Gyms and rowing clubs need an indoor rowing machine for members of every build, from beginners to trained rowers. The user sits on a sliding seat with both feet held and pulls a handle. The load must rise with pulling speed, as it does in a boat, yet a slow rower must be able to add load too, without leaving the seat. The handle has to return by itself without tugging at the arms.

One person must be able to move the machine about the room. For stairs and storage it must come apart by hand, without tools. It stands indoors, away from mains sockets, and meets sweat and wet cleaning. No finger may reach parts that spin fast. A display shows pace and power, with the user's phone held beside it.

The maker builds gym equipment. It cuts, bends, welds, machines and coats metal; its regular suppliers cast, forge, extrude, press, mould plastics and rubber, assemble electronics and sell catalogue parts.

| Item | Target or limit |
|---|---|
| Yearly volume | 4,000 |
| Floor space | at most 2,600 x 750 mm |
| Mass | at most 70 kg |
| Sections when parted | 2, each at most 1,600 mm long |
| User | 160 kg: 1,600 N on the seat |
| Peak pull on the handle | 1,000 N |
| Peak push of each foot | 600 N |
| Seat travel | at least 900 mm |
| Handle travel | at least 1,500 mm |
| Return pull at the handle | 15 to 60 N |
| Load settings | at least 8 |
| Heel adjustment | at least 80 mm, in steps of at most 25 mm |
| Phone in its case | 68 to 78 mm wide, up to 10 mm thick |
| Life | 10 million strokes, 80 kg user, 500 N peaks |

**Design reasoning**

## Where the loads go

The floor pads stand 2,180 mm apart. With the seat at its front stop, 950 mm behind the drum axis, a 160 kg user puts 1,600 x 1,108 / 2,180 = 813 N on the front pads. Some 975 mm behind them, where the sections meet, that makes about 790 N m. The joint therefore sits close to the largest bending moment.

Pull and foot push are loads inside the front section. They repeat at every stroke, so its welds and the handle are fatigue cases.

## Choices at the brief's limits

| Question | Option | Verdict |
|---|---|---|
| Load | Water tank | 15 litres add 15 kg to carry, and the load is set by filling or draining, not from the seat |
| | Magnets alone | Drag rises only about in step with speed; less like a boat |
| | Fan alone | Little load at a slow pull |
| | Fan and magnets | Chosen: one gives the rise, the other the added load |
| Return | Cord straight to the handle | Must stretch by 1,500 mm |
| | Block with two falls | 750 mm of travel, 45 mm of block and 90 mm of take-up exceed an 850 mm run |
| | Block with four falls | Chosen: 375 mm of travel at the limit |
| Parting | Folding hinge | Stays one 60 kg object on the stairs |
| | Bolted flange | Needs tools |
| | Tongue and latch | Chosen |

## Turning a pull into spin

A 04C chain drives a 14-tooth sprocket: 14 x 6.35 = 88.9 mm per turn, or about 1,350 rpm at 2 m/s. Its pitch radius is 14.3 mm, so 1,000 N gives 14.3 N m. The 15 mm one-way clutch is rated at 17 N m; a 17-tooth sprocket would ask for 17.3.

The shaft runs between two welded steel cheeks. Welding won't hold their bores truly in line, so the bearings are self-aligning. Outside the cheeks, the clutch and a 6202 bearing carry a steel hub, a 390 x 10 mm aluminium disc and a 30-fin fan.

## Load from one dial

The fan draws air through eight sector openings, which a damper covers. Two magnets swing over the disc's rim, 2 mm from its face. The dial's spindle winds both cables at a radius of 7.5 mm, so 270 degrees takes in 35 mm. That turns the damper 22.5 degrees at 90 mm and the magnet bracket 20 degrees at 100 mm.

Notches every 30 degrees give ten settings. The dial sits just ahead of the toes, about 350 mm in front of the seat's middle when that is at its front stop. The price is that air and magnets can't be set separately.

## Bringing the chain home

Four falls turn 1,700 mm of handle travel into 425 mm of block travel, inside the sloping support arm. Two shock cords pull with 50 N each at rest and 75 N at full stroke, so the handle feels 100 / 4 = 25 N to 150 / 4 = 37.5 N before friction. Friction adds up over the falls, so the chain idlers run on ball bearings.

## A joint that parts by hand

The beam is 70 x 50 x 4 mm box tube. The rail slides 300 mm onto it with 0.5 mm of play a side, up to a stop pin, and a sprung latch hooks into the beam. At the joint the beam alone carries 790 N m; with a section modulus of 12,900 mm³ that is 61 MPa. Just inside the rail, the latch's 20 mm hole leaves about 10,000 mm³ for 650 N m, or 65 MPa. The couple inside the rail is at least 790 / 0.3 = 2.6 kN at each end.

The footrests sit on a 40 x 12 mm cross bar through the cheeks. One foot bends it by 600 N x 78.5 mm = 47 N m, or 49 MPa. Two 5 mm packers tie the beam's sides to the cheeks and relieve the bar's weld on the beam.

## Seat, heels and hands

The rail is an aluminium extrusion: one section gives the tongue's socket, the side grooves and the screw ports. A stainless track takes the rollers' wear. Two upper rollers carry the seat, and four guide rollers in the grooves stop it lifting and yawing. The rail falls forward by 1.5 degrees to bring the empty seat to its front stop.

At the handle's middle, 500 N x 173 mm = 87 N m acts on about 790 mm³ left beside the link's hole: 110 MPa, and near 300 MPa at the hole's edge. That passes the yield of 6061-T6 (about 275 MPa), so the tube is S355. The grips hang 24 mm below the pull line and bend the link, which is C45 with a 2.5 mm root radius. At 1,000 N its 10 mm spigot sees about 245 MPa in bending before the notch, so the steel's heat treatment has yet to be set.

## Pieces and processes at 4,000 a year

| Pieces | Material | Process | What it asks of the shape |
|---|---|---|---|
| Legs, beam, cross bar, packers | S235, S355 | Saw, drill, MIG weld, powder coat | Stock sections, room for the torch |
| Cheeks, plates, brackets, carriage, platforms | S235, S355 | Laser, press brake | Stock sheet, holes clear of bends |
| Cross feet | Aluminium A380 | Die cast, tap | Draft, ribs, even walls |
| Rail | Aluminium 6063-T6 | Extrude, saw, drill | One section throughout |
| Console arm, handle | S235, S355 | Bend tube | Large radii, straight ends |
| Shaft, sprocket, hub, axles, link | C45, free-cutting steel | Turn; grind the shaft's seats and hub's bore | Seats in line, chamfers |
| Brake disc | Aluminium 6061-T6 | Laser, tap | Flat plate |
| Face mesh, band | DC01 | Stamp; laser and roll | Webs wider than the sheet is thick |
| Covers, shrouds, dial collar, console | ABS | Injection mould | 2 to 4 mm walls, draft, slots for distant bosses |
| Fan, handle hook | PA6-GF30 | Injection mould | Draft from the parting line |
| Seat rollers | Acetal | Turn | Bearing seats bored in the ends |
| Idlers, block cheeks, dial knob | Acetal | Injection mould | Cored webs, gates off running faces |
| Pads, grips, seat stops | Rubber | Press in a shut mould | Simple parting |

Chain, cords, cables, clutch, bearings, magnets, straps, floor pads, sensor, display and fasteners are bought. Two AA cells feed the console.

## Order of assembly

1. Weld and coat the front frame; the packers go on before the cheeks. Add foot, pads and wheels.
2. Fit the dial's spindle, pulleys, idlers and block, then the rest of the dial and the shaft; reeve chain and cords.
3. Bolt on the console arm and the fixing plate with sensor and magnet bracket.
4. Fit the flywheel, and lay the cables before drum and shrouds close.
5. Add footrests, console and handle.
6. Build rail, seat and rear leg apart, then slide the sections together.

## Check against the brief

| Target | Verdict |
|---|---|
| Floor space | Met: about 2,365 x 645 mm, with the seat at its rear stop |
| Mass | Met: about 60 kg, summed over the pieces |
| Two sections, no tools | Met: about 1,400 and 1,275 mm long |
| Seat, 1,600 N | To be tested; beam about 65 MPa at the latch's hole |
| Handle, 1,000 N | To be tested; clutch at 14.3 of 17 N m |
| Feet, 600 N each | To be tested; cross bar 49 MPa in bending, with twist on top when the push is off the bar |
| Seat travel | Met: 1,050 mm |
| Handle travel | Met: 1,700 mm |
| Return pull | To be tested; estimated 19 to 48 N with friction |
| Settings from the seat | Met: 10 |
| Load rising with speed, more for a slow rower | Not shown; the drag of fan and magnets must be worked out for each setting |
| Heels | Met: six positions over 100 mm, 20 mm apart |
| Phone | Met: 65 to 80 mm wide, 12 mm thick |
| Pace and power | Open; the sensor gives flywheel speed, the program that turns it into both is still to be written and calibrated |
| Sweat and wet cleaning | Open; the frame is painted, but the blackened screws need zinc or stainless steel, and the console a gasket |
| No mains lead | Met: two AA cells; their holder isn't in the model yet, and their life is to be tested |
| Moved by one person | To be tested; wheels hang about 5 mm off the floor until the rear is lifted |
| Fingers | To be tested; slots over the fan are 1.2 mm wide, but the chain's mouth is 18 mm and must be narrowed if a test finger gets from it to the disc |
| Life | To be tested |
| Yearly volume | Not costed; processes chosen for 4,000 |

The front frame's welds are the weak spot. They are estimated to stay under their fatigue limit with an 80 kg user and 500 N, but to last only about 1.6 million strokes if both rated loads come at every stroke. The idlers' bearing seats are left as moulded, so their grip will vary, and their fixed pin is bright bar, not ground. These bearings carry about 40 N each and their neighbours shut them in, but both points stay open: either tests show that the fits last, or the seats must be bored and the pin ground.

design.py (build123d, millimetres) builds the pieces and their assembly, and ends with product, the parts list, where each made piece names the folder of its shop programs. Its other words: bodies: what moves as one, the first standing still; joins: how the copies of a body hold; joints: a tree, each at 0 in the pose drawn; stops: copies that meet at the end of a range; couples: gears, screws, belts and cables; followers: pushed along until they touch; springs: their two ends; cables: drawn only; order: each copy with the way it comes from, and how far; show: about six seconds of the product at work; seat: steadied by a rider; in_place: wound, tied or threaded where it sits; carries: the load of its use; yearly: how many are made in a year; spec: the ratings, loads, sizes and flows of such a product. Part 1 of 3:

FILE: design.py
"""Indoor rower with air and magnetic resistance."""
import math
from functools import cache

from build123d import *


CUT, KEEP = Mode.SUBTRACT, Mode.INTERSECT
WALL, DRAFT = 2.5, 0.6  # of mouldings, and of their ribs and bores
CLEAR = {3: 3.4, 4: 4.5, 5: 5.5, 6: 6.6, 8: 9}  # clearance holes, ISO 273
CLINCH = {3: (4.2, 6.3, 1.5), 4: (5.4, 7.9, 2), 6: (8.7, 11, 4)}  # self-clinching nuts: hole, body, height
BOSS_D, BOSS_H, PILOT = 8.5, 12, 3.5  # for 4.2 tapping screws
BOSS_PLAY = 1  # long mouldings vary in length, so their bosses stand in slots that are so much longer than wide
PIN_HOLE, STOP_HOLE = 5.96, 7.96  # reamed for pressed ISO 8734 pins of 6 and 8
HEAD_ROOM = 15  # lets an M8 head through the near wall of a tube

# Feet and legs
FRONT_X, REAR_X, PADS = 122, -2058, [(0, -290), (0, 290)]
FOOT_Z, FOOT_HALF, FOOT_FACE, FOOT_DRAFT, PLINTH = 22, 322, 42, 1.5, 44
LEG_LEAN, LEG_DEPTH, LEG_IN, LEG_WALL = 39, 120, 41, 2
FRONT_LEG_W, FRONT_LEG_L, REAR_LEG_W = 80, 572, 40
BOLT_PITCH, PLATE_T, WELD_PLAY = 44, 8, 0.3  # tapped plates
WHEEL_Y, BRACKET_Z, BRACKET_W, BRACKET_T = 243, 17, 65, 3
WHEEL_AT, BUMPER_AT, BRACKET_HOLES = (-13, 27), (9, 55), [(0, -18), (0, 18)]
FASCIA_FROM, FASCIA_TO, FASCIA_H, FASCIA_SCREWS = -29, 522, 12, (150, 310)

# Rail and its joint
RAIL_X, RAIL_Z, RAIL_SLOPE, RAIL_L, RAIL_MITRE = -854, 432.5, 1.5, 1231, 30
RAIL_W, RAIL_H, RAIL_WAIST, RAIL_FOOT_W, RAIL_FLOOR = 82, 116, 48.5, 75, 104.5
GROOVE_Z, GROOVE_H, NECK_W = -26, 18, 54
PORTS, PORT_TAPPED = [(-12, -43), (12, -43)], 38  # screw ports
BEAM_W, BEAM_H, BEAM_WALL, TONGUE, TONGUE_PLAY = 70, 50, 4, 300, 0.5
PACKER_AT, PACKER_UP, PACKER_H, PACKER_L = TONGUE + 12, 6.5, 25, 200  # flats that tie the beam's sides to the cheeks
LATCH_AT, LATCH_REACH, LATCH_T, LATCH_SWING, LATCH_SPRING_X = (-125, -110.5), 65, 10, 12, -36
CATCH_X, TONGUE_STOP = LATCH_AT[0] + LATCH_REACH + 6.5, (-TONGUE - 4, -63)
HEAD_T, HEAD_PITCH = 8, 220
PAD_PITCH, BEAM_PAD_AT, BEAM_PAD_H, DRUM_PAD_H = 27, TONGUE + 72, 30, 7

# Seat
SEAT_X, SEAT_TRAVEL, SEAT_L, SEAT_W, SEAT_SEAM = -96, 1050, 240, 324, 46
CARRIAGE_W, CARRIAGE_TOP, CARRIAGE_T = 100, 40, 3
ROLLER_D, ROLLER_X, GUIDE_D, GUIDE_X, BUFFER_D = 34, 70, 17, 30, 16
SEAT_SCREWS = [(x, y) for x in (-35, 35) for y in (-25, 25)]
STOP_REACH = GUIDE_X + (GUIDE_D + BUFFER_D) / 2
SEAT_STOPS = [(SEAT_X + x, GROOVE_Z) for x in (STOP_REACH, -SEAT_TRAVEL - STOP_REACH)]

# Footrests
STEP_X, STEP_Z, STEP_ANGLE, STEP_Y, STEP_L, STEP_W = -980, 254, 48, 121.5, 318, 132
PLATFORM_W, PLATFORM_H, PLATFORM_T, TREAD_T = 110, 26, 3, 3
CROSS_W, CROSS_H, CROSS_L = 40, 12, 330
STEP_SCREWS = [(x, y) for x in (15, 294) for y in (-36.5, 36.5)]
HEEL_W, HEEL_PITCH, HEEL_POST_X, HEEL_POST_Y = 80, 20, 290, 22
STRAP_X, STRAP_W, STRAP_T, STRAP_UNDER = 212, 38, 1.5, 13

# Drum: z runs along the shaft, toward the fan
SHAFT_Z, DRUM_R, BAND_FROM, BAND_TO, FACE_Z, FACE_R = 760, 239, -50, 142, 184, 185
COVER_SCREW_R, COVER_SCREW_ANGLES = 224, (-70, -2.5, 65, 132.5, 211)
TRIM_SCREW_R, BAND_T, MESH_T, SLOT_W = 190, 1, 0.6, 1.2
BAND_SEAM = 212  # in the support arm's shadow
BAND_GAPS = [(189.5, 234.5, BAND_FROM, 44), (138, 143.6, BAND_FROM, 31), (147, 185, -13, 13)]  # support arm, console arm, chain
GUIDE_ANGLE, GUIDE_SPAN, GUIDE_W, GUIDE_T, GUIDE_SCREWS, NOSE_ANGLE = 166, 44, 56, 3, (-20, 20), -2.5
CHEEK_IN, CHEEK_T, SPACER_L, FIXING_T, DISC_Z, DISC_T, DISC_R = 40, 3, 15, 2, 73, 10, 195
CHEEK_OUT, PACKER_T = CHEEK_IN + CHEEK_T, CHEEK_IN - BEAM_W / 2
FIXING_Z, FAN_Z = CHEEK_OUT + SPACER_L + FIXING_T, DISC_Z + DISC_T
FAN_R, FAN_H, FAN_HOOP, FINS = 178, 66, 14, 30
HOUSING_PCR, HUB_PCR, FAN_PCR, SPACER_PCR = 31, 30, 108, 90  # radii of screw circles
INLET_Z, SPRUE_D, DAMPER_PIN_R, DAMPER_SWING, DAMPER_ANGLE = 166.5, 4, 90, 22.5, 100
SPRING_SPAN, SPRING_Z, SHEATH_FORK, SHEATH_OVER, SHEATH_Z = 89, -9, (68, 120), 82, (13, -13)
BRAKE_ANGLE, BRAKE_R, BRAKE_ARM, BRAKE_SWING, MAGNETS = 235, 210, 100, 20, [(-12, 70), (-20, 92)]
BRAKE_POSTS, SPRING_PINS = [(-90, -70), (-50, 13)], [(-BRAKE_ARM, 14), (-BRAKE_ARM, 14 + SPRING_SPAN)]  # cable sheath and stop; on bracket and plate
SENSOR_AT, SENSOR_SCREWS, GROMMET_AT, GROMMET_D, CABLE_ANGLE = (60, 0), [(7, -7), (7, 7)], (60, 45), 8, 194

# Chain, ISO 606 04C, and its return run
CHAIN_PITCH, TEETH, SEAT_R, TOOTH_W, STROKE, FALLS = 6.35, 14, 1.7, 2.8, 1700, 4
PITCH_R = CHAIN_PITCH / 2 / math.sin(math.pi / TEETH)
RUN_X, RUN_ANGLE, RUN_L = 126, 24, 850
BLOCK_AT, BLOCK_PINS, BLOCK_WEB, TAKE_UP = (-670, 20), 45, CHEEK_IN - 0.4, 90
ANCHOR_D, CHAIN_ANCHOR, CORD_ANCHOR, CORD_Z = 10, (-160, 8), (-690, 53), 22
IDLER_R, IDLER_W, IDLER_DISH, PULLEY_R = 13, 11, 0.6, 27
IDLER_SEAT, IDLER_RIB = 18.9, 1  # for two 6800 bearings, pressed in against a rib

# Shrouds and dial
SLOPE, SLOPE_OVER, SLOPE_UNDER, SHROUD_TOP = 31, 90, 98, 432
SHROUD_Y = CHEEK_OUT + WALL
TIERS = {"lower": (250, 409), "middle": (409, 542), "upper": (542, 900)}
SHROUD_SCREWS = {"lower": [(-740, 393), (-310, 388)], "middle": [(-490, 422), (-348, 460)], "upper": [(-380, 610), (-200, 558)]}
DIAL_AT, DIAL_D, DIAL_SWING, DIAL_STEP, COLLAR_H, KNOB_H = -655, 50, 270, 30, 26, 25
DETENT_R, DIAL_SCREWS, WIND_R = 15.5, [(0, -13.5), (0, 13.5)], 7.5

# Console arm, handle, console and phone holder
ARM_ANGLE, ARM_OVER, ARM_FROM, ARM_RUN, ARM_BEND, ARM_RISE, ARM_W, ARM_T, ARM_WALL = 25, 59, 20, 598, 65, 150, 60, 20, 2
ARM_PLATES, ARM_BOLT_PITCH, RIVET_NUT_D = (-50, -150), 32, 7
HANDLE_AT, HANDLE_D, HANDLE_WALL, HANDLE_BEND, HANDLE_SWEEP, HANDLE_END, HANDLE_DROOP = (-607, -25), 28, 3, 400, 10, 190, 104
GRIP_L, LINK_L, LINK_PIN, CHAIN_LINKS, HOOK_SCREWS = 174, 72, 64, 76, (30, 68)
CONSOLE_DOWN, HOLDER_DOWN, PEG_DOWN, CONSOLE_W, CONSOLE_H, CONSOLE_SEAM = 118, 10, 17, 216, 117, 38
PEG_D, HOLDER_PEG, SLEEVE_HOLE = 9, 23, 11  # pegs against turning, and the way for the oval cover's sleeves
BOARD_Z, BOARD_W, BOARD_H, BOARD_T, BOARD_HOLE = 20, 194, 94, 1.6, 8.8
BOARD_SCREWS = [(x, y) for x in (-89, 89) for y in (-39, 39)]
KEYS, DISPLAY_X, DISPLAY_PINS, CELLS_X, CELL_PITCH, DOOR_SCREWS = [(84, y) for y in (-20, 0, 20)], 13, (13, 36), -65, 15, (-40, 40)
DISPLAY_FEET = [(DISPLAY_X + x, y) for x in (-54, 54) for y in (-36, 36)]
KEY_STEM = 5.3  # above the board, just clear of the switch
PHONE_W, PHONE_T, HOLDER_H, JAW_W, JAW_T, JAW_TRAVEL = 67, 7, 16, 26, 1, 13
JAW_DEPTH = 12  # for a phone in its case
JAW_TOP, JAW_FRONT = PHONE_W / 2 + JAW_T, HOLDER_H + JAW_DEPTH + JAW_T
JAW_PATH = [(1, 13), (1, 0.15), (JAW_TOP, 0.15), (JAW_TOP, JAW_FRONT), (JAW_TOP - 7, JAW_FRONT)]  # outside of the strip

# Springs: wire, outside, active coils, free length, fitted length
RETURN_SPRING, DETENT_SPRING = (0.9, 9, 58, 70, 95), (0.8, 6, 11, 28, 20)
LIGHT_SPRING, JAW_SPRING = (0.6, 6, 14, 31, 24), (0.7, 7.5, 10, 32, 24)

# Lengths of tube: bore, outside, length
LATCH_SLEEVE, ROLLER_SPACER, PULLEY_SPACER = (7, 9, 28.5), (8.5, 11.5, 8.7), (11, 14, IDLER_W)

# Turned pieces: steps of (diameter, from, to) outside, then inside
JOURNAL = 15.012  # ground to where m5 for 2202 and 6202 and n6 for CSK15 overlap
BEARING_IN, BEARING_W = 35, 14  # self-aligning 2202, as the welded cheeks don't hold their bores in line
SHAFT = [(12, -65, -50), (9.5, -50, -48), (JOURNAL, -48, 6), (20, 6, BEARING_IN),
         (JOURNAL, BEARING_IN, 94), (9.5, 94, 96), (12, 96, 111)], []
SPROCKET = [(26, -16, -6), (20, -6, -TOOTH_W / 2), (31.6, -TOOTH_W / 2, TOOTH_W / 2), (20, TOOTH_W / 2, 6)], [(15.04, -16, 6)]
SPIGOT_L = CHEEK_OUT - BEARING_IN
HOUSING = [(42, -SPIGOT_L, 0), (74, 0, 9)], [(35.01, -SPIGOT_L, 6.2), (30, 6.2, 9)]  # 35 H7, with end float for the welded frame
HUB = [(46, -3, DISC_T), (74, DISC_T, 16), (46, 16, 22)], [(30, -3, 0), (34.98, 0, 22)]  # 35 N6 for CSK15
LONG_SLEEVE = [(20, 0, 24)], [(15.5, 0, 24)]
SHORT_SLEEVE = [(20, 0, 19)], [(15.5, 0, 19)]
SPACER = [(14, 0, SPACER_L)], [(CLEAR[6], 0, SPACER_L)]
PULLEY_PIN = [(10, -42.6, -39.6), (8, -39.6, -38.55), (10, -38.55, 38.55), (8, 38.55, 39.6), (10, 39.6, 42.6)], []  # grooves for DIN 6799 8
ROLLER = [(ROLLER_D, -38, 38)], [(21.92, -38, -31), (18, -31, 31), (21.92, 31, 38)]  # seats for 608
ROLLER_AXLE = [(7.99, -47, -31), (11, -31, 31), (7.99, 31, 47)], [(5, -47, -36), (4.2, -36, -33), (4.2, 33, 36), (5, 36, 47)]  # 8 h8 for 608
GUIDE_ROLLER = [(24, 0.2, 5.6), (GUIDE_D, 5.6, 11.8)], [(8.2, 0.2, 11.8)]
POST = [(5.9, -2, 0), (10, 0, 11)], []
SPRING_PIN = [(5, 0, 8.2), (8.5, 8.2, 9.4)], []
PIVOT_BUSH = [(30, 0, 2), (9.9, 2, 5.2)], [(CLEAR[4], 0, 5.2)]
SPINDLE = [(22, -16, -14), (13.5, -14, -6), (22, -6, -4.2), (11.8, -4.2, 42)], [(4.2, 28, 31), (5, 31, 42)]
LINK_ROOT = 2.5  # radius at the root of the link's spigot, which the dropped grips bend; it lies clear of the bar
LINK = [(10, -24, LINK_ROOT), (16, LINK_ROOT, LINK_L)], [(6, -24, -13), (5, -13, -10), (8.1, LINK_L - 18, LINK_L)]  # the spigot bears on the bar's far wall
END_CHAMFER, CROSS_PIN_Z, POST_HOLE_Z, SPINDLE_FLAT, FLAT_FROM = 0.5, -11, 5, 4.5, 28


def spot(place, x=0, y=0, z=0):
    return (place * Pos(x, y, z)).position


def way(place, x=0, y=0, z=0):
    return spot(place, x, y, z) - place.position


def polar(r, angle):
    return r * math.cos(math.radians(angle)), r * math.sin(math.radians(angle))


def circle_of(r, count, start=0):
    return [polar(r, start + 360 * i / count) for i in range(count)]


def pair(pitch):
    return -pitch / 2, pitch / 2


def reach(place, face):
    """How far the z axis of a place runs until it meets the xy plane of another."""
    return (face.position - place.position).dot(way(face, z=1)) / way(place, z=1).dot(way(face, z=1))


# Places
FLIP, ACROSS = Rot(X=180), Rot(X=90)
BOTH = (Location(), FLIP)
FEET = [Pos(FRONT_X, 0, FOOT_Z), Pos(REAR_X, 0, FOOT_Z) * Rot(Z=180)]
SOLES = [foot * Pos(-LEG_IN, 0, PLINTH) * Rot(Z=turn) for foot, turn in zip(FEET, (90, 0))]
FRONT_LEG, REAR_LEG = (foot * Pos(-LEG_IN, 0, PLINTH) * Rot(Y=-LEG_LEAN) for foot in FEET)
FASCIA = FRONT_LEG * Pos(LEG_DEPTH / 2, 0, 0) * Rot(Y=90) * Rot(Z=180)
BRACKETS = [FEET[0] * Pos(FOOT_FACE, y, 0) * Rot(Y=90 - FOOT_DRAFT) * Rot(Z=180) * Pos(X=BRACKET_Z) for y in (-WHEEL_Y, WHEEL_Y)]
BRACKET_SCREWS = [FEET[0].inverse() * b * Pos(*h) for b in BRACKETS for h in BRACKET_HOLES]
FRONT_FOOT, REAR_FOOT = (FRONT_LEG_W, 90, 66, BRACKET_SCREWS), (REAR_LEG_W, 0, 48, [])
RAIL = Pos(RAIL_X, 0, RAIL_Z) * Rot(Y=RAIL_SLOPE)
RAIL_UNDER = RAIL * Pos(Z=-RAIL_FLOOR)
REAR_LEG_L = reach(REAR_LEG, RAIL_UNDER * Pos(Z=-HEAD_T))
HEAD_X = round(spot(RAIL.inverse() * REAR_LEG, z=REAR_LEG_L).X)
HEAD = RAIL_UNDER * Pos(X=HEAD_X) * FLIP
END_CAP = RAIL * Plane((-RAIL_L, 0, 0), (0, -1, 0), (-1, 0, 0)).location
BEAM = RAIL * Pos(-TONGUE, 0, -RAIL_WAIST - TONGUE_PLAY - BEAM_H / 2) * Rot(Y=90)
BEAM_L = reach(BEAM, FASCIA * Pos(Z=-LEG_DEPTH))
BEAM_PAD = BEAM * Pos(BEAM_H / 2, 0, BEAM_PAD_AT) * Rot(Y=90)
LATCH = RAIL * ACROSS * Pos(*LATCH_AT)
LATCH_SPRING = RAIL_UNDER * Pos(X=LATCH_AT[0] + LATCH_SPRING_X) * FLIP
SEAT = RAIL * Pos(X=SEAT_X)
ROLLERS = [SEAT * ACROSS * Pos(x, ROLLER_D / 2) for x in (-ROLLER_X, ROLLER_X)]
GUIDES = [SEAT * ACROSS * Pos(x, GROOVE_Z) * side * Pos(Z=-CARRIAGE_W / 2 + CARRIAGE_T) for x in (GUIDE_X, -GUIDE_X) for side in BOTH]
STEP = Pos(STEP_X, 0, STEP_Z) * Rot(Y=-STEP_ANGLE)
STEPS = [STEP * Pos(Y=y) for y in (-STEP_Y, STEP_Y)]
CROSS_CORNER = STEP * Pos(1 - CROSS_W / 2, 0, 1 - PLATFORM_H - CROSS_H) * Rot(Y=90)
CROSS_AT = reach(CROSS_CORNER, RAIL * Pos(Z=1 - RAIL_WAIST - TONGUE_PLAY))  # the cross bar lies on the beam
CROSS = STEP * Pos(CROSS_AT, 0, -PLATFORM_H - CROSS_H / 2) * ACROSS
DRUM = ACROSS * Pos(Y=SHAFT_Z)
SUPPORT = DRUM * Rot(Z=SLOPE)
NOSE = DRUM * Rot(Z=NOSE_ANGLE) * Plane.YZ.offset(DRUM_R).location
BRAKE = Rot(Z=BRAKE_ANGLE) * Pos(X=BRAKE_R)
PIVOT = DRUM * Pos(Z=FIXING_Z) * BRAKE
INLET = Rot(Z=DAMPER_ANGLE) * Pos(Z=INLET_Z)
DAMPER, FORK = DRUM * INLET, Pos(*SHEATH_FORK) * Rot(Z=11)
FERRULE = DAMPER * FORK * Pos(Z=SPRING_Z) * ACROSS
ADJUSTERS = [SUPPORT * Pos(-450, SHEATH_OVER - 2, z) * Rot(Y=90) for z in SHEATH_Z]
SENSOR = DRUM * Pos(*SENSOR_AT, FIXING_Z)
DAMPER_HOOK, COVER_HOOK = Pos(DAMPER_PIN_R, 0, SPRING_Z + 3.2), INLET * Pos(DAMPER_PIN_R, 0, SPRING_Z) * Rot(Z=186) * Pos(Y=SPRING_SPAN)
RETURN_SPRINGS = [anchor * ACROSS * Pos(Z=(SPRING_SPAN - RETURN_SPRING[-1]) / 2)
                  for anchor in (PIVOT * Pos(*SPRING_PINS[1], 5.6), DRUM * COVER_HOOK)]
CHAIN_SLOT = DRUM * Rot(Z=GUIDE_ANGLE) * Plane.YZ.offset(DRUM_R).location
SPACERS = circle_of(SPACER_PCR, 3, 105)
COVER_SCREWS = [polar(COVER_SCREW_R, angle) for angle in COVER_SCREW_ANGLES]
RUN = DRUM * Pos(X=RUN_X) * Rot(Z=RUN_ANGLE)
RUN_ENDS = [RUN, RUN * Pos(X=-RUN_L)]
BLOCK = RUN * Pos(*BLOCK_AT)
IDLERS = [RUN, *(BLOCK * Pos(Z=z) for z in pair(IDLER_W + 0.2))]
DIAL = SUPPORT * Pos(DIAL_AT, SLOPE_OVER - 4) * Rot(X=-90)
BALL_Z = COLLAR_H + 2.7 - 3 * math.sqrt(2)
POCKET_Z = BALL_Z - 2.05 - DETENT_SPRING[-1]  # the ball sits in the spring's end
DETENTS = [DIAL * Pos(X=x) for x in (DETENT_R, -DETENT_R)]
DIAL_POSTS = [Rot(Z=angle) * Pos(28, WIND_R) for angle in (-22, 6)]  # on tangents to the spindle's drum
ARM = Pos(Z=SHAFT_Z) * Rot(Y=ARM_ANGLE) * Pos(Z=ARM_OVER)
ARM_TOP = ARM * Pos(-ARM_RUN, 0, ARM_BEND) * Rot(Y=90 - ARM_ANGLE) * Pos(-ARM_RISE, 0, -ARM_BEND) * Rot(Y=180) * Rot(Z=-90)
HOLDER = ARM_TOP * Pos(Z=ARM_T / 2)
CONSOLE = HOLDER * Pos(Y=-CONSOLE_DOWN)
BOARD_TOP = CONSOLE * Pos(Z=BOARD_Z + BOARD_T)
JAW = HOLDER * Pos(0, 2, 6) * Rot(X=-90)
HOOK = ARM * Pos(HANDLE_AT[0], 0, -ARM_T / 2) * FLIP
HOOK_SLOPE = Plane(Pos(86, 0, 3) * Rot(Y=ARM_ANGLE))
CHAIN_DIP = math.degrees(math.atan2(HANDLE_AT[1] + ARM_OVER - PITCH_R, -HANDLE_AT[0]))
HANDLE = ARM * Pos(HANDLE_AT[0], 0, HANDLE_AT[1]) * Rot(Y=CHAIN_DIP)
BAR = HANDLE * Rot(Y=HANDLE_DROOP)
BAR_ENDS = [BAR * side * Pos(X=HANDLE_BEND) * Rot(Z=HANDLE_SWEEP) * Pos(-HANDLE_BEND, -HANDLE_END) * ACROSS for side in BOTH]
PULL = HANDLE * Rot(Y=90) * Pos(Z=HANDLE_D / 2)
CHAIN = HANDLE * Pos(X=HANDLE_D / 2 + LINK_L + 16) * ACROSS


def side_view(place, x=0, y=0, z=0):
    """A point of the machine in the plane of cheeks and shrouds."""
    return spot(place, x, y, z).X, spot(place, x, y, z).Z


def leg_edge(out, height):
    """The point at a height on a line that runs up the front leg, so far ahead of its middle."""
    line = FRONT_LEG * Pos(X=out)
    return side_view(line, z=reach(line, Pos(Z=height)))


def slope_edge(over, height):
    """The point at a height on a line that runs up the support arm, so far above the shaft."""
    line = SUPPORT * Pos(Y=over) * Rot(Y=90)
    return side_view(line, z=reach(line, Pos(Z=height)))


# Features: each works on the part that is being built, at its current locations
def prism(sketch, z0, z1, taper=0, mode=Mode.ADD):
    """Extrudes a sketch from z0 to z1; its sides lean in by the draft angle."""
    with BuildPart() as p:
        extrude(Pos(Z=z0) * sketch, z1 - z0, dir=(0, 0, 1))
        if taper:
            draft(p.faces() - p.faces().filter_by(Plane.XY), Plane.XY.offset(z0), taper if z1 > z0 else -taper)
    add(p.part, mode=mode)


def outline(*corners):
    """A polygon; a third number rounds that corner."""
    with BuildSketch() as s:
        with BuildLine():
            Polyline([c[:2] for c in corners], close=True)
        make_face()
        for x, y, r in (c for c in corners if len(c) == 3):
            fillet(s.vertices().sort_by_distance((x, y, 0))[0], r)
    return s.sketch


def oblong(xs, ys, r=0):
    with BuildSketch() as s, Locations((sum(xs) / 2, sum(ys) / 2)):
        Rectangle(abs(xs[1] - xs[0]), abs(ys[1] - ys[0]))
        if r:
            fillet(s.vertices(), r)
    return s.sketch


def block(xs, ys, zs, r=0, taper=0, mode=Mode.ADD):
    prism(oblong(xs, ys, r), *zs, taper, mode)


def peg(d, z0, z1, taper=0, mode=Mode.ADD):
    with BuildSketch() as s:
        Circle(d / 2)
    prism(s.sketch, z0, z1, taper, mode)


def holes(points, d, z0, z1, taper=0):
    with Locations(*points):
        peg(d, z0, z1, taper, CUT)

def slot(d, play, z0, z1, taper=0):
    """A hole that is drawn out along x by the play."""
    with BuildSketch() as s:
        if play:
            SlotOverall(d + play, d)
        else:
            Circle(d / 2)
    prism(s.sketch, z0, z1, taper, CUT)


def revolved(*corners, mode=Mode.ADD):
    revolve(Plane.XZ * outline(*corners), Axis.Z, mode=mode)


def blind_hole(d, depth):
    """A drilled hole, with the drill's point."""
    with BuildPart() as p:
        revolved((0, 0), (d / 2, 0), (d / 2, depth), (0, depth + 0.3 * d))
    add(p.part, mode=CUT)


def boss(root, tip, pilot=PILOT):
    """A boss for a tapping screw."""
    peg(BOSS_D, tip, root, -DRAFT)
    peg(pilot, tip, root, DRAFT, CUT)


def well(tip, mouth, seat, screw_d=4, bore=9.2, socket=0, play=0):
    """A screw well; with a socket, its tip takes the boss of the mating moulding."""
    peg(bore + 4.3, tip, mouth, -1)
    peg(bore, seat, mouth, -1, CUT)
    slot(CLEAR[screw_d], play, tip, seat)
    if socket:
        slot(BOSS_D + 0.4, play, tip + socket, tip, -DRAFT)


# Families of pieces
def box_tube(w, h, wall, length, start=0, end=0):
    with BuildPart() as p:
        block(pair(w), pair(h), (-w, length + w), 2 * wall)
        block(pair(w - 2 * wall), pair(h - 2 * wall), (-w, length + w), wall, mode=CUT)
        split(bisect_by=Plane(Rot(Y=-start)))
        split(bisect_by=Plane(Pos(Z=length) * Rot(Y=-end)), keep=Keep.BOTTOM)
    return p.part


def plate(length, width, t, pitch, d):
    with BuildPart() as p:
        block(pair(length), pair(width), (0, t), 1)
        holes([(x, 0) for x in pair(pitch)], d, 0, t)
    return p.part


def channel(side, width, t):
    """A sheet bent to a U, with its back on z = 0 and flanges of the given outline."""
    with BuildPart() as p:
        with Locations(Plane.YZ):
            block(pair(width), (0, 200), pair(800), 2 * t)
            block(pair(width - 2 * t), (t, 200), pair(800), t, mode=CUT)
        extrude(Plane.XZ * side, width, both=True, mode=KEEP)
    return p.part


def turned(outside, inside):
    with BuildPart() as p:
        for step in outside:
            peg(*step)
        chamfer(p.edges().group_by(Axis.Z)[0] + p.edges().group_by(Axis.Z)[-1], END_CHAMFER)
        for step in inside:
            peg(*step, mode=CUT)
    return p.part


def ring(bore, d, length):
    with BuildPart() as p:
        peg(d, 0, length)
        if bore:
            peg(bore, 0, length, mode=CUT)
    return p.part


def spring(wire, d, coils, free, fitted):
    return ring(d - 2 * wire, d, fitted)


# Frame
def foot_hull(inset):
    with BuildPart() as p:
        with BuildSketch() as plan:
            with BuildLine():
                Polyline((-22, -FOOT_HALF), (FOOT_FACE, -FOOT_HALF), (FOOT_FACE, FOOT_HALF), (-22, FOOT_HALF))
                ThreePointArc((-22, FOOT_HALF), (-78, 0), (-22, -FOOT_HALF))
            make_face()
            fillet(plan.vertices(), 16)
            if inset:
                offset(amount=-inset)
        prism(plan.sketch, 0, 50, FOOT_DRAFT)
        with BuildSketch(Plane((FOOT_FACE, 0, 42), (0, 1, 0), (1, 0, 0.04))) as arch, Locations((0, -4200)):
            Circle(4200 - inset)
        extrude(arch.sketch, 150, both=True, mode=KEEP)
        fillet(p.faces().sort_by(Axis.Z)[-1].edges(), 2 if inset else 4)
    return p.part


def foot_plinth(leg_w):
    heel = LEG_IN + LEG_DEPTH / 2 / math.cos(math.radians(LEG_LEAN))
    with BuildPart() as p:
        block((-heel, 20), pair(leg_w), (PLINTH, 0), 4, -FOOT_DRAFT)
    return p.part


def foot_casting(leg_w, turn, lug_h, screws):
    leg_back = Plane(Pos(-LEG_IN, 0, PLINTH) * Rot(Y=90 - LEG_LEAN) * Pos(Z=-LEG_DEPTH / 2 - 1))
    with BuildPart() as lug:
        block((-40, FOOT_FACE), pair(leg_w + 14), (0, lug_h), 3, FOOT_DRAFT)
        split(bisect_by=Plane((28, 0, 66), z_dir=(1, 0, -1)))
    with BuildPart() as p:
        add(foot_plinth(leg_w))
        split(bisect_by=leg_back)
        add([foot_hull(0), lug.part])
        block((0, 37), pair(leg_w + 1), (PLINTH, 70), 2, -2, CUT)
        with BuildPart(mode=CUT) as hollow:  # with ribs and bosses
            add(foot_hull(4))
            with Locations(*[(0, y) for y in (-170, -70, 70, 170)]):
                block(pair(200), pair(2.5), (0, 50), taper=-FOOT_DRAFT, mode=CUT)
            fillet(hollow.edges(Select.LAST).filter_by(lambda edge: edge.center().Z > 1 and edge.bounding_box().size.Y < 2), 1.5)
            holes(PADS, 17, 0, 50, -2)
            for screw in screws:
                block((31, FOOT_FACE), [screw.position.Y + y for y in pair(8)], (12, 50), 1, -FOOT_DRAFT, CUT)
        block((-72, 0), pair(leg_w - 8), (30, PLINTH - 5.5), 6, 3, CUT)  # cored out under the plinth and in its chin
        with BuildPart(mode=CUT):
            block((-112, -77), pair(leg_w - 8), (PLINTH, 6), 2, 2)
            split(bisect_by=leg_back.offset(4))
        holes(PADS, 8, 0, 24, 2)
        holes([spot(Pos(X=-LEG_IN) * Rot(Z=turn), x) for x in pair(BOLT_PITCH)], CLEAR[8], 30, PLINTH)
    return p.part


def foot(leg_w, turn, lug_h, screws):
    with BuildPart() as p:
        add(foot_casting(leg_w, turn, lug_h, screws))
        holes(PADS, 10, 0, 21)
        with Locations(*PADS):
            blind_hole(8.5, 23.4)
        for screw in screws:
            holes([screw], 5, 1, -14)
    return p.part


def make_front_foot():
    return foot(*FRONT_FOOT)


def make_rear_foot():
    return foot(*REAR_FOOT)


def make_wheel_bracket():
    with BuildSketch() as side:
        add(outline((-20, 0), (11, 0), (11, 52), (0.5, 61), (-20, 31, 7)))
        with Locations(BUMPER_AT):
            Circle(11)
        with Locations(WHEEL_AT, BUMPER_AT):
            Circle(PIN_HOLE / 2, mode=CUT)
    with BuildPart() as p:
        add(channel(side.sketch, BRACKET_W, BRACKET_T))
        holes(BRACKET_HOLES, CLEAR[5], 0, BRACKET_T)
    return p.part


def make_wheel():
    with BuildPart() as p:
        revolved((3.1, 0), (22, 0), (21.6, 20, 1.5), (18.8, 20), (18.5, 1.5, 1), (6.2, 1.5, 1), (5.8, 28.9), (3.4, 28.9))
        mirror(about=Plane.XY)
    return p.part


def make_bumper():
    with BuildPart() as p:
        revolved((3, 0), (12.2, 0), (12, 18, 0.5), (11, 18), (10.8, 29.5), (3, 29.5))
        mirror(about=Plane.XY)
    return p.part


def make_front_leg():
    with BuildPart() as p:
        add(box_tube(LEG_DEPTH, FRONT_LEG_W, LEG_WALL, FRONT_LEG_L, -LEG_LEAN))
        with Locations(Plane.YZ):  # fascia screws and the driver's way to them
            holes([(0, z) for z in FASCIA_SCREWS], CLEAR[4], 0, LEG_DEPTH)
            holes([(0, z) for z in FASCIA_SCREWS], 10, 0, -LEG_DEPTH)
    return p.part


def make_rear_leg():
    return box_tube(LEG_DEPTH, REAR_LEG_W, LEG_WALL, REAR_LEG_L, -LEG_LEAN, RAIL_SLOPE - LEG_LEAN)


def make_fascia():
    with BuildPart() as p:
        block((FASCIA_FROM, FASCIA_TO), pair(FRONT_LEG_W), (0, FASCIA_H), 4, 1)
        fillet(p.edges().group_by(Axis.Z)[-1], 3)
        block((FASCIA_FROM + WALL, FASCIA_TO - WALL), pair(FRONT_LEG_W - 2 * WALL), (0, FASCIA_H - WALL), 1.5, 1, CUT)
        with Locations(*[(x, 0) for x in FASCIA_SCREWS]):
            boss(FASCIA_H - WALL, 0, 2.9)
    return p.part


def make_beam():  # its rear end is the tongue that the rail slides on
    with BuildPart() as p:
        add(box_tube(BEAM_H, BEAM_W, BEAM_WALL, BEAM_L, 0, LEG_LEAN + RAIL_SLOPE))
        with Locations(Plane.YZ):
            holes([(0, TONGUE + CATCH_X)], 20, 0, BEAM_H)
            holes([(0, BEAM_PAD_AT + z) for z in pair(PAD_PITCH)], 4, 0, BEAM_H)
    return p.part


def make_beam_packer():  # welded all round to the beam, and along the cheek's lower edge
    with BuildPart() as p:
        block(pair(PACKER_H), pair(PACKER_T), (0, PACKER_L))
    return p.part


def make_cross_bar():
    with BuildPart() as p:
        block(pair(CROSS_W), pair(CROSS_H), (0, CROSS_L), 1)
        holes([Pos(Z=CROSS_L / 2 + y + z) * ACROSS for y in (-STEP_Y, STEP_Y) for z in pair(BOLT_PITCH)], CLEAR[8], *pair(CROSS_H))
    return p.part


def cheek(well_d):  # side of the support arm
    top, bottom, over, under = SHROUD_TOP - 4, 369, SLOPE_OVER - 4, 6 - SLOPE_UNDER
    with BuildPart() as p:
        with BuildSketch():
            add(outline((RAIL_X + 8, bottom, 5), (*leg_edge(50, bottom), 5), (*leg_edge(50, 518), 10), (*side_view(SUPPORT, 0, under), 30),
                        (*side_view(NOSE, -24, 0, -4), 3), (*side_view(NOSE, 24, 0, -4), 3),
                        (*side_view(ARM, -20, 0, 30), 30), (*side_view(ARM, -180, 0, 30), 10),
                        (*side_view(SUPPORT, -130, over), 30), (*slope_edge(over, top), 120), (RAIL_X + 8, top, 5)))
            with Locations(ACROSS.inverse() * BLOCK * Pos(X=(STROKE / FALLS - BLOCK_PINS - TAKE_UP) / 2)):
                SlotCenterToCenter(STROKE / FALLS + BLOCK_PINS + TAKE_UP, 16.5, mode=CUT)
            with Locations(ACROSS.inverse() * CROSS):
                RectangleRounded(CROSS_W + 0.4, CROSS_H + 0.4, 1, mode=CUT)
        extrude(amount=CHEEK_T)
        with Locations(*sum(SHROUD_SCREWS.values(), [])):
            slot(well_d, BOSS_PLAY, 0, CHEEK_T)
        holes([side_view(RUN, *at) for at in ((0, 0), (-RUN_L, 0), CHAIN_ANCHOR, CORD_ANCHOR)], 10.3, 0, CHEEK_T)
        with Locations((0, SHAFT_Z)):
            peg(42.2, 0, CHEEK_T, mode=CUT)
            holes(circle_of(HOUSING_PCR, 3) + SPACERS, CLINCH[6][0], 0, CHEEK_T)
            holes([GROMMET_AT], GROMMET_D, 0, CHEEK_T)
            holes([polar(215, CABLE_ANGLE)], 30, 0, CHEEK_T)
    return p.part


def make_right_cheek():
    return cheek(BOSS_D + 0.7)


def make_left_cheek():
    return cheek(17.5)


def make_anchor_rod():
    return ring(0, ANCHOR_D, 2 * CHEEK_OUT - 2)


def make_leg_plate():
    return plate(FRONT_LEG_W - 2 * LEG_WALL - WELD_PLAY, REAR_LEG_W - 2 * LEG_WALL - WELD_PLAY, PLATE_T, BOLT_PITCH, 8)


def make_arm_plate():
    return plate(2 * CHEEK_IN, 36, PLATE_T, ARM_BOLT_PITCH, 8)


def make_nose_plate():
    return plate(42, 2 * CHEEK_IN, 4, PAD_PITCH, 4)


def make_head_plate():
    return plate(HEAD_PITCH + 30, 60, HEAD_T, HEAD_PITCH, CLEAR[8])


def make_nut_bar():
    return plate(HEAD_PITCH + 30, 30, PLATE_T, HEAD_PITCH, 8)


def rest_pad(height):
    with BuildPart() as p:
        block(pair(58), pair(32), (0, height), 7, 3)
        fillet(p.edges().group_by(Axis.Z)[-1], 2)
        holes([(x, 0) for x in pair(PAD_PITCH)], CLEAR[4], 0, 3)
        holes([(x, 0) for x in pair(PAD_PITCH)], 10, 3, height, -1)
    return p.part


def make_drum_pad():
    return rest_pad(DRUM_PAD_H)


def make_beam_pad():
    return rest_pad(BEAM_PAD_H)


# Rail
def rail_envelope(top):
    a, b = RAIL_W / 2, RAIL_FOOT_W / 2
    return outline((-b, -RAIL_H, 1.5), (b, -RAIL_H, 1.5), (a, -RAIL_WAIST), (a, top, 6), (-a, top, 6), (-a, -RAIL_WAIST))


def rail_section():
    inner, neck, upper, lower = RAIL_W / 2 - 3, NECK_W / 2, GROOVE_Z + GROOVE_H / 2, GROOVE_Z - GROOVE_H / 2
    with BuildSketch() as s:
        add(rail_envelope(-1))
        for side in (-1, 1):
            add(oblong((side * neck, side * RAIL_W), (lower, upper), 1), mode=CUT)
            add(oblong((side * neck, side * inner), (upper + 3, -4.5), 3), mode=CUT)  # hollows
            add(oblong((side * neck, side * inner), (4 - RAIL_WAIST, lower - 3), 3), mode=CUT)
        add(oblong(pair(NECK_W - 6), (4 - RAIL_WAIST, -4.5), 2), mode=CUT)
        add(oblong(pair(BEAM_W + 2 * TONGUE_PLAY), (-RAIL_WAIST - BEAM_H - 2 * TONGUE_PLAY, -RAIL_WAIST), 6), mode=CUT)
        add(oblong(pair(RAIL_FOOT_W - 7), (-RAIL_H - 5, -RAIL_FLOOR), 1), mode=CUT)
        with Locations(*PORTS):
            Circle(4.5)
            Circle(3.3 / 2, mode=CUT)
            add(oblong(pair(1.7), (0, 6)), mode=CUT)
    return s.sketch


def make_rail():
    with BuildPart() as p:
        extrude(Plane.YZ * rail_section(), RAIL_L, dir=(-1, 0, 0))
        split(bisect_by=Plane(Pos(X=-RAIL_L) * Rot(Y=90 - RAIL_MITRE)))
        holes([(HEAD_X + x, 0) for x in pair(HEAD_PITCH)], CLEAR[8], -RAIL_H, 6 - RAIL_FLOOR)
        holes([(CATCH_X, 0)], 22, -RAIL_H, 6 - RAIL_FLOOR)
        with Locations(Plane.XZ):
            holes([LATCH_AT], PIN_HOLE, *pair(RAIL_W))
            holes([*SEAT_STOPS, TONGUE_STOP], STOP_HOLE, *pair(RAIL_W))
        with Locations(Plane.YZ.offset(-RAIL_L)):
            holes(PORTS, 4, 0, PORT_TAPPED)
    return p.part


def make_track():
    with BuildPart() as p:
        block((1 - RAIL_L, 0), pair(RAIL_W - 12), (-1, 0), 2)
    return p.part


def end_cap_hull(inset):
    with BuildSketch() as s:
        add(rail_envelope(0))
        if inset:
            offset(amount=-inset)
    with BuildPart() as p:
        prism(s.sketch, -70, 18 - inset, DRAFT)
        split(bisect_by=Plane((0, -45, 18), z_dir=(0, 1, -0.9)).offset(inset))
        split(bisect_by=Plane(Rot(X=RAIL_MITRE)))
    return p.part


def make_end_cap():
    with BuildPart() as p:
        add(end_cap_hull(0))
        add(end_cap_hull(WALL), mode=CUT)
        with Locations(*PORTS):
            well(-32, 20, -19)
        add(end_cap_hull(0), mode=KEEP)
    return p.part


def make_seat_stop():  # stretched over the end of a stop pin
    with BuildPart() as p:
        peg(BUFFER_D + 0.2, 0, 13, DRAFT)
        peg(7.2, 13, 0, -DRAFT, CUT)
    return p.part


def make_latch():
    top = -RAIL_FLOOR - LATCH_AT[1]
    tail = spot(Rot(Z=LATCH_SWING), -185, top)
    with BuildPart() as p:
        prism(outline((tail.X, tail.Y, 1), (-170, -52, 3), (-30, -24, 60), (20, -6, 60),
                      (LATCH_REACH + 26, -4, 3), (LATCH_REACH + 26, top, 1),
                      (LATCH_REACH + 14, top), (LATCH_REACH + 14, top + 4),
                      (LATCH_REACH + 1, top + 11, 1), (LATCH_REACH - 1.5, top + 11, 0.5),
                      (LATCH_REACH + 0.5, top), (0, top - 0.6, 20)), *pair(LATCH_T))  # tooth with its lead-in
        peg(6.2, *pair(LATCH_T), mode=CUT)
        with Locations(Pos(LATCH_SPRING_X, top) * ACROSS):
            blind_hole(6.6, LIGHT_SPRING[-1])  # for the spring
    return p.part


def make_latch_sleeve():
    return ring(*LATCH_SLEEVE)


def make_light_spring():  # closes the latch
    return spring(*LIGHT_SPRING)


# Seat
def make_carriage():
    with BuildSketch() as side:
        add(outline((-100, 0), (100, 0), (100, 37, 5), (53, 80, 8), (-53, 80, 8), (-100, 37, 5)))
        with Locations(*[(x, CARRIAGE_TOP - ROLLER_D / 2) for x in (-ROLLER_X, ROLLER_X)]):
            Circle(5.2 / 2, mode=CUT)
        with Locations(*[(x, CARRIAGE_TOP - GROOVE_Z) for x in (-GUIDE_X, GUIDE_X)]):
            Circle(6.2 / 2, mode=CUT)
    with BuildPart() as p:
        add(channel(side.sketch, CARRIAGE_W, CARRIAGE_T))
        holes(SEAT_SCREWS, CLEAR[6], 0, CARRIAGE_T)
    return p.part


def make_roller():
    return turned(*ROLLER)


def make_roller_axle():
    return turned(*ROLLER_AXLE)


def make_roller_spacer():  # keeps the bearing on its seat
    return ring(*ROLLER_SPACER)


def make_guide_roller():
    return turned(*GUIDE_ROLLER)


def seat_plan(inset=0):
    return oblong(pair(SEAT_L - 2 * inset), pair(SEAT_W - 2 * inset), 46 - inset)


def pan_hull(inset):
    with BuildPart() as p:
        prism(seat_plan(inset), 0, inset - 29, 8)
        fillet(p.edges().group_by(Axis.Z)[0], 18 - inset)
        block(pair(2 * SEAT_L), pair(CARRIAGE_W + 10 + 2 * inset), (CARRIAGE_TOP - SEAT_SEAM + inset, -40), taper=-3, mode=CUT)
    return p.part


def make_seat_pan():
    with BuildPart() as p:
        add(pan_hull(0))
        add(pan_hull(3), mode=CUT)
        holes(SEAT_SCREWS, CLEAR[6], -10, 0)
    return p.part


def make_seat_plate():
    with BuildPart() as p:
        prism(seat_plan(5), -3, 0)
        holes(SEAT_SCREWS, CLINCH[6][0], -3, 0)
    return p.part


def make_cushion():
    with BuildPart() as p:
        prism(seat_plan(), 0, 60, 12)
        with Locations((45, 0, 1120)):
            Sphere(1100, rotation=(90, 0, 0), mode=CUT)
        fillet(p.faces().filter_by(GeomType.SPHERE).edges(), 8)
        with Locations((-145, 0, 204)):  # relief for the tailbone
            Sphere(200, rotation=(90, 0, 180), mode=CUT)
        holes(SEAT_SCREWS, 14, 0, 6, 5)  # room for the nuts
    return p.part


# Footrests
def make_platform():
    with BuildPart() as p:
        add(channel(oblong((5, STEP_L - 14), (0, PLATFORM_H)), PLATFORM_W, PLATFORM_T))
        for side in (-1, 1):
            block((0, 26), (side * (PLATFORM_W / 2 - 2 * PLATFORM_T), side * PLATFORM_W), (0, PLATFORM_H), mode=CUT)
        with Locations(*STEP_SCREWS):
            slot(BOSS_D + 0.7, BOSS_PLAY, 0, PLATFORM_T)
        with BuildSketch(Plane.XZ), Locations((STRAP_X, STRAP_UNDER + 2)):
            RectangleRounded(STRAP_W + 0.8, 4, 1)
        extrude(amount=PLATFORM_W, both=True, mode=CUT)
    return p.part


def make_platform_plate():
    return plate(PLATFORM_W - 2 * PLATFORM_T - WELD_PLAY, 2 * CROSS_W, PLATE_T, BOLT_PITCH, 8)


def shell_hull(side, inset=0):
    edge = STEP_W / 2 - inset
    with BuildPart() as p:
        block((inset, STEP_L - inset), (-edge, edge), (0, -60), 23 - inset, 2)
        split(bisect_by=Plane(Pos(Z=inset - 38) * Rot(Y=2.3)))
        fillet(p.faces().sort_by(Axis.Z)[0].edges(), 19 - inset)
        loft([Pos(Z=inset - 25) * oblong((70, 300), (side * (edge - 2), -side * (20 - inset)), 6),
              Pos(Z=inset - 60) * oblong((160, 215), (side * (edge - 7), side * 38), 6)], ruled=True)  # gusset over the cross bar
    return p.part


def foot_shell(side):
    with BuildPart() as p:
        add(shell_hull(side))
        add(shell_hull(side, WALL), mode=CUT)
        with Locations(*STEP_SCREWS):
            well(-PLATFORM_T, -60, -BOSS_H - 3, socket=PLATFORM_T - BOSS_H, play=BOSS_PLAY)
        add(shell_hull(side), mode=KEEP)
        with Locations((CROSS_AT, side * STEP_W / 2)):
            block(pair(CROSS_W + 1), pair(24), (-PLATFORM_H - CROSS_H - 0.5, 0), taper=-1, mode=CUT)
    return p.part


def make_right_foot_shell():
    return foot_shell(1)


def make_left_foot_shell():
    return foot_shell(-1)


def tread_tunnel():
    with BuildPart() as p, Locations((STRAP_X, 0)):
        block(pair(96), pair(HEEL_W + 2), (0, TREAD_T + 4.3), taper=3)
    return p.part

def make_toe_block():  # covers the platform; ribbed bridge and posts for the heel slide, slots for the strap
    with BuildPart() as p:
        block((0, STEP_L), pair(STEP_W), (0, TREAD_T), 23)
        with Locations((STRAP_X, 0)):
            block(pair(90), pair(HEEL_W + 9), (TREAD_T, TREAD_T + 8.1), 2, 3)
            with GridLocations(7.5, 0, 12, 1):
                block(pair(3), pair(HEEL_W + 6), (TREAD_T + 8.1, TREAD_T + 12), taper=3)
            with GridLocations(0, PLATFORM_W + 2, 1, 2):
                block(pair(STRAP_W + 0.8), pair(4), (0, TREAD_T), 1, mode=CUT)
        add(tread_tunnel(), mode=CUT)
        with Locations((HEEL_POST_X, -HEEL_POST_Y), (HEEL_POST_X, HEEL_POST_Y)):
            peg(9.5, TREAD_T, TREAD_T + 6, 1)
            peg(4.5, 0, 6, 1, CUT)
        with Locations(*STEP_SCREWS):
            boss(0, -BOSS_H)
    return p.part


def make_heel_slide():
    half = HEEL_W / 2
    with BuildPart() as p:
        with Locations((52, 0)):  # heel cup
            peg(HEEL_W - 2, 4, 30, 2)
            peg(HEEL_W - 12, 4, 30, -1, CUT)
        split(bisect_by=Plane((52, 0, 8), z_dir=(-1, 0, -1.4)))
        prism(outline((12, -half, half - 1), (355, -half, 18), (355, half, 18), (12, half, half - 1)), 0, 4)
        holes([(HEEL_POST_X + HEEL_PITCH * i, y) for i in range(-3, 3) for y in (-HEEL_POST_Y, HEEL_POST_Y)], 10.2, 0, 4)
    return p.part


# Drive and return
def make_shaft():
    with BuildPart() as p:
        add(turned(*SHAFT))
        holes([Pos(Z=CROSS_PIN_Z) * ACROSS], 5, -20, 20)
    return p.part


def tooth_gap(tool_r=0):
    """Flank, seat and flank of the gap on the x axis, as points; with a radius, the path of that cutter."""
    seat, neighbour = Pos(X=PITCH_R) * Rot(Z=90 + 180 / TEETH), Rot(Z=360 / TEETH) * Pos(X=PITCH_R) * Rot(Z=-90 - 180 / TEETH)
    return spot(neighbour, *polar(CHAIN_PITCH - SEAT_R + tool_r, 35)), spot(seat, SEAT_R - tool_r), Vector(PITCH_R - SEAT_R + tool_r, 0)


def make_sprocket():
    tip, flank, root = tooth_gap()
    with BuildSketch() as gap:
        with BuildLine():
            seat = ThreePointArc((flank.X, -flank.Y), root, flank)
            mirror(TangentArc(flank, tip, tangent=seat % 1), Plane.XZ)
            Line(tip, (tip.X, -tip.Y))
        make_face()
    with BuildPart() as p:
        add(turned(*SPROCKET))
        with PolarLocations(0, TEETH):
            prism(gap.sketch, *pair(TOOTH_W), mode=CUT)
        holes([Pos(Z=CROSS_PIN_Z) * ACROSS], 5, -20, 20)
    return p.part


def make_bearing_housing():
    with BuildPart() as p:
        add(turned(*HOUSING))
        holes(circle_of(HOUSING_PCR, 3), CLEAR[6], 0, 9)
    return p.part


def make_long_sleeve():
    return turned(*LONG_SLEEVE)


def make_short_sleeve():
    return turned(*SHORT_SLEEVE)


def make_pulley_pin():
    return turned(*PULLEY_PIN)


def make_pulley_spacer():
    return ring(*PULLEY_SPACER)


def make_chain_idler():  # its dished sides keep the gate's vestige below the bearings' faces
    half, seat, side = IDLER_W / 2, IDLER_SEAT / 2, IDLER_W / 2 - IDLER_DISH
    with BuildPart() as p:
        revolved((8.5, 0), (IDLER_R, 0), (IDLER_R, 4), (18, 4.2), (18, half - 0.2), (11, side),
                 (seat + END_CHAMFER, side), (seat, side - END_CHAMFER), (seat, IDLER_RIB / 2), (8.5, IDLER_RIB / 2))
        mirror(about=Plane.XY)
    return p.part


def make_cord_pulley():
    with BuildPart() as p:
        revolved((5.12, 0), (PULLEY_R, 0), (PULLEY_R, 4.1, 4), (35, 5), (35, 7),
                 (24.5, 7), (24, 1.5, 1), (8.3, 1.5, 1), (8, 16.2), (5.3, 16.2))
        mirror(about=Plane.XY)
    return p.part


def make_block_cheek():  # its hubs run in the support arm's slot
    with BuildPart() as p:
        block((-BLOCK_PINS - 13, 13), pair(26), (BLOCK_WEB - 3, BLOCK_WEB), 12)
        with Locations((0, 0), (-BLOCK_PINS, 0)):
            peg(16, BLOCK_WEB, CHEEK_OUT - 0.5)
            peg(16, BLOCK_WEB - 3, IDLER_W + 0.4, DRAFT)
            peg(9.92, 0, CHEEK_OUT, mode=CUT)
            peg(10.1, BLOCK_WEB - 3, 0, -DRAFT, CUT)
    return p.part


def make_handle_bar():
    with BuildLine() as path:
        bend = CenterArc((HANDLE_BEND, 0), HANDLE_BEND, 180 - HANDLE_SWEEP, 2 * HANDLE_SWEEP)
        first = Line(bend @ 0 - (bend % 0) * HANDLE_END, bend @ 0)
        Line(bend @ 1, bend @ 1 + (bend % 1) * HANDLE_END)
    with BuildPart() as p:
        with BuildSketch(Plane(first @ 0, z_dir=first % 0)):
            Circle(HANDLE_D / 2)
            Circle(HANDLE_D / 2 - HANDLE_WALL, mode=CUT)
        sweep(path=path.wire())
        with Locations(BAR.inverse() * PULL):  # for the link and its bolt
            peg(10.2, 1, -HANDLE_D / 2, mode=CUT)
            peg(CLEAR[6], 1, -HANDLE_D - 1, mode=CUT)
    return p.part


def make_grip():
    r = HANDLE_D / 2
    with BuildPart() as p:
        revolved((0, 0), (r - 0.35, 0), (r - 0.35, 4 - GRIP_L), (r + 3, 4 - GRIP_L, 2), (r + 4.5, 4, 4), (0, 4))
    return p.part


def make_handle_link():
    with BuildPart() as p:
        add(turned(*LINK))
        fillet(p.edges().filter_by_position(Axis.Z, LINK_ROOT, LINK_ROOT).sort_by(SortBy.LENGTH)[0], LINK_ROOT)
        holes([Pos(Z=LINK_PIN) * Rot(Y=90)], 4.2, -10, 10)
    return p.part


def hook_blank():
    with BuildPart() as p:
        block((0, 82), pair(ARM_W), (0, 50), 2, 1)
        split(bisect_by=HOOK_SLOPE, keep=Keep.BOTTOM)
        block((-10, 100), pair(19), (3.5, 60), taper=-1, mode=CUT)
    return p.part


def make_handle_hook():
    depth, r = -HANDLE_AT[1] - ARM_T / 2, HANDLE_D / 2
    with BuildSketch(Plane.XZ) as cradle:
        with Locations((0, depth + 1)):
            Circle(r)
            add(outline((-20, -depth - 1), (r + 0.5, -depth - 1), polar(r, 2), polar(r, 90 - ARM_ANGLE), (-20, 24)))
    with BuildPart() as p:
        add(hook_blank())
        extrude(cradle.sketch, ARM_W, both=True, mode=CUT)
        with BuildPart(mode=CUT), Locations((0, -20), (0, 20)):  # cored out
            block((3.5, 78), pair(13.5), (0, 50), 1.5, 1)
            split(bisect_by=HOOK_SLOPE.offset(-3.5), keep=Keep.BOTTOM)
        holes([(x, 0) for x in HOOK_SCREWS], CLEAR[5], 0, 3.5)
        holes([(x, 0) for x in HOOK_SCREWS], 11, 0, 1)  # for the rivet nuts' heads
    return p.part


# Resistance unit
def make_hub():
    with BuildPart() as p:
        add(turned(*HUB))
        holes(circle_of(HUB_PCR, 4), CLEAR[6], DISC_T, 16)
    return p.part


def make_brake_disc():
    with BuildPart() as p:
        add(ring(46.3, 2 * DISC_R, DISC_T))
        holes(circle_of(HUB_PCR, 4), 6, 0, DISC_T)
        holes(circle_of(FAN_PCR, 5), 5, 0, DISC_T)
    return p.part


def fan_core():
    """The room round the fins, which widens up to the hoop."""
    with BuildPart() as p:
        peg(2 * FAN_R, 3, FAN_H, -3)
    return p.part


def make_fan():
    with BuildPart() as p:
        with PolarLocations(0, FINS):
            block((122, FAN_R + 10), pair(3.2), (3, FAN_H), taper=0.6)
        add(fan_core(), mode=KEEP)
        add(ring(190, 2 * FAN_R, 3))
        with BuildPart():
            peg(2 * FAN_R + 11, FAN_H - FAN_HOOP, FAN_H, -3)
            add(fan_core(), mode=CUT)
        holes(circle_of(FAN_PCR, 5), CLEAR[5], 0, 3)
    return p.part


def make_fixing_plate():
    with BuildPart() as p:
        add(ring(80, 2 * DRUM_R - 6, FIXING_T))
        holes(SPACERS, CLEAR[6], 0, FIXING_T)
        holes(COVER_SCREWS, CLINCH[4][0], 0, FIXING_T)
        holes([GROMMET_AT], GROMMET_D, 0, FIXING_T)
        with Locations(SENSOR_AT):
            holes(SENSOR_SCREWS, CLINCH[3][0], 0, FIXING_T)
        with Locations(BRAKE):
            peg(CLINCH[4][0], 0, FIXING_T, mode=CUT)
            holes(BRAKE_POSTS, 6.1, 0, FIXING_T)
            holes(SPRING_PINS[1:], 5.2, 0, FIXING_T)
        with Locations(Rot(Z=CABLE_ANGLE)):
            block((160, 226), pair(28), (0, FIXING_T), 11, mode=CUT)
    return p.part


def make_spacer():
    return turned(*SPACER)


def make_post():
    with BuildPart() as p:
        add(turned(*POST))
        holes([Pos(Z=POST_HOLE_Z) * ACROSS], 4, -6, 6)
    return p.part


def make_spring_pin():
    return turned(*SPRING_PIN)


def make_pivot_bush():
    return turned(*PIVOT_BUSH)


def make_magnet_bracket():
    x, y = SPRING_PINS[0]
    with BuildPart() as p:
        prism(outline((x - 5, -8, 4), (-25, -8, 20), (13, -16, 12), (1, 72, 30), (-10, 106, 9), (-34, 101, 9), (-24, 62, 30), (-14, 8, 8),
                      (x + 5, 8, 3), (x + 5, y + 4.9, 4.9), (x - 5, y + 4.9, 4.9)), 0, 3)
        peg(10, 0, 3, mode=CUT)
        holes([(x, y)], 5.2, 0, 3)
        holes([(x, -3.3)], 3.2, 0, 3)
    return p.part


def make_return_spring():
    wire, d, *_, fitted = RETURN_SPRING
    with BuildPart() as p:
        with BuildSketch(Plane.XZ), Locations((0, fitted / 2)):  # the two hooks
            SlotOverall(fitted, d - 0.1, 90)
            SlotOverall(fitted - wire, d - 2 * wire + 0.1, 90, mode=CUT)
        extrude(amount=wire / 2, both=True)
        add(Pos(Z=d) * ring(d - 2 * wire, d, fitted - 2 * d))
    return p.part


def sectors(start):
    with BuildSketch() as s:
        with PolarLocations(0, 8, start):
            add(outline((8, 0), polar(150, -10.3), polar(150, 10.3)))
        Circle(118, mode=KEEP)
        Circle(32, mode=CUT)
    return s.sketch


def hook_window(place):
    with BuildPart() as p, Locations(place):
        block(pair(6), (2.2, 6.5), (-1, 12), taper=-1)
    return p.part


def spring_hook(place, root):
    """A post under a wall, with a lip that the mould reaches through a window."""
    with Locations(place):
        block(pair(3), (-3.5, 5), (-3, root), taper=-DRAFT)
    add(hook_window(place), mode=CUT)


def make_damper():
    with BuildPart() as p:
        add(ring(10.3, 256, 3))
        prism(sectors(DAMPER_SWING), 0, 3, mode=CUT)
        spring_hook(DAMPER_HOOK, 7)
    return p.part
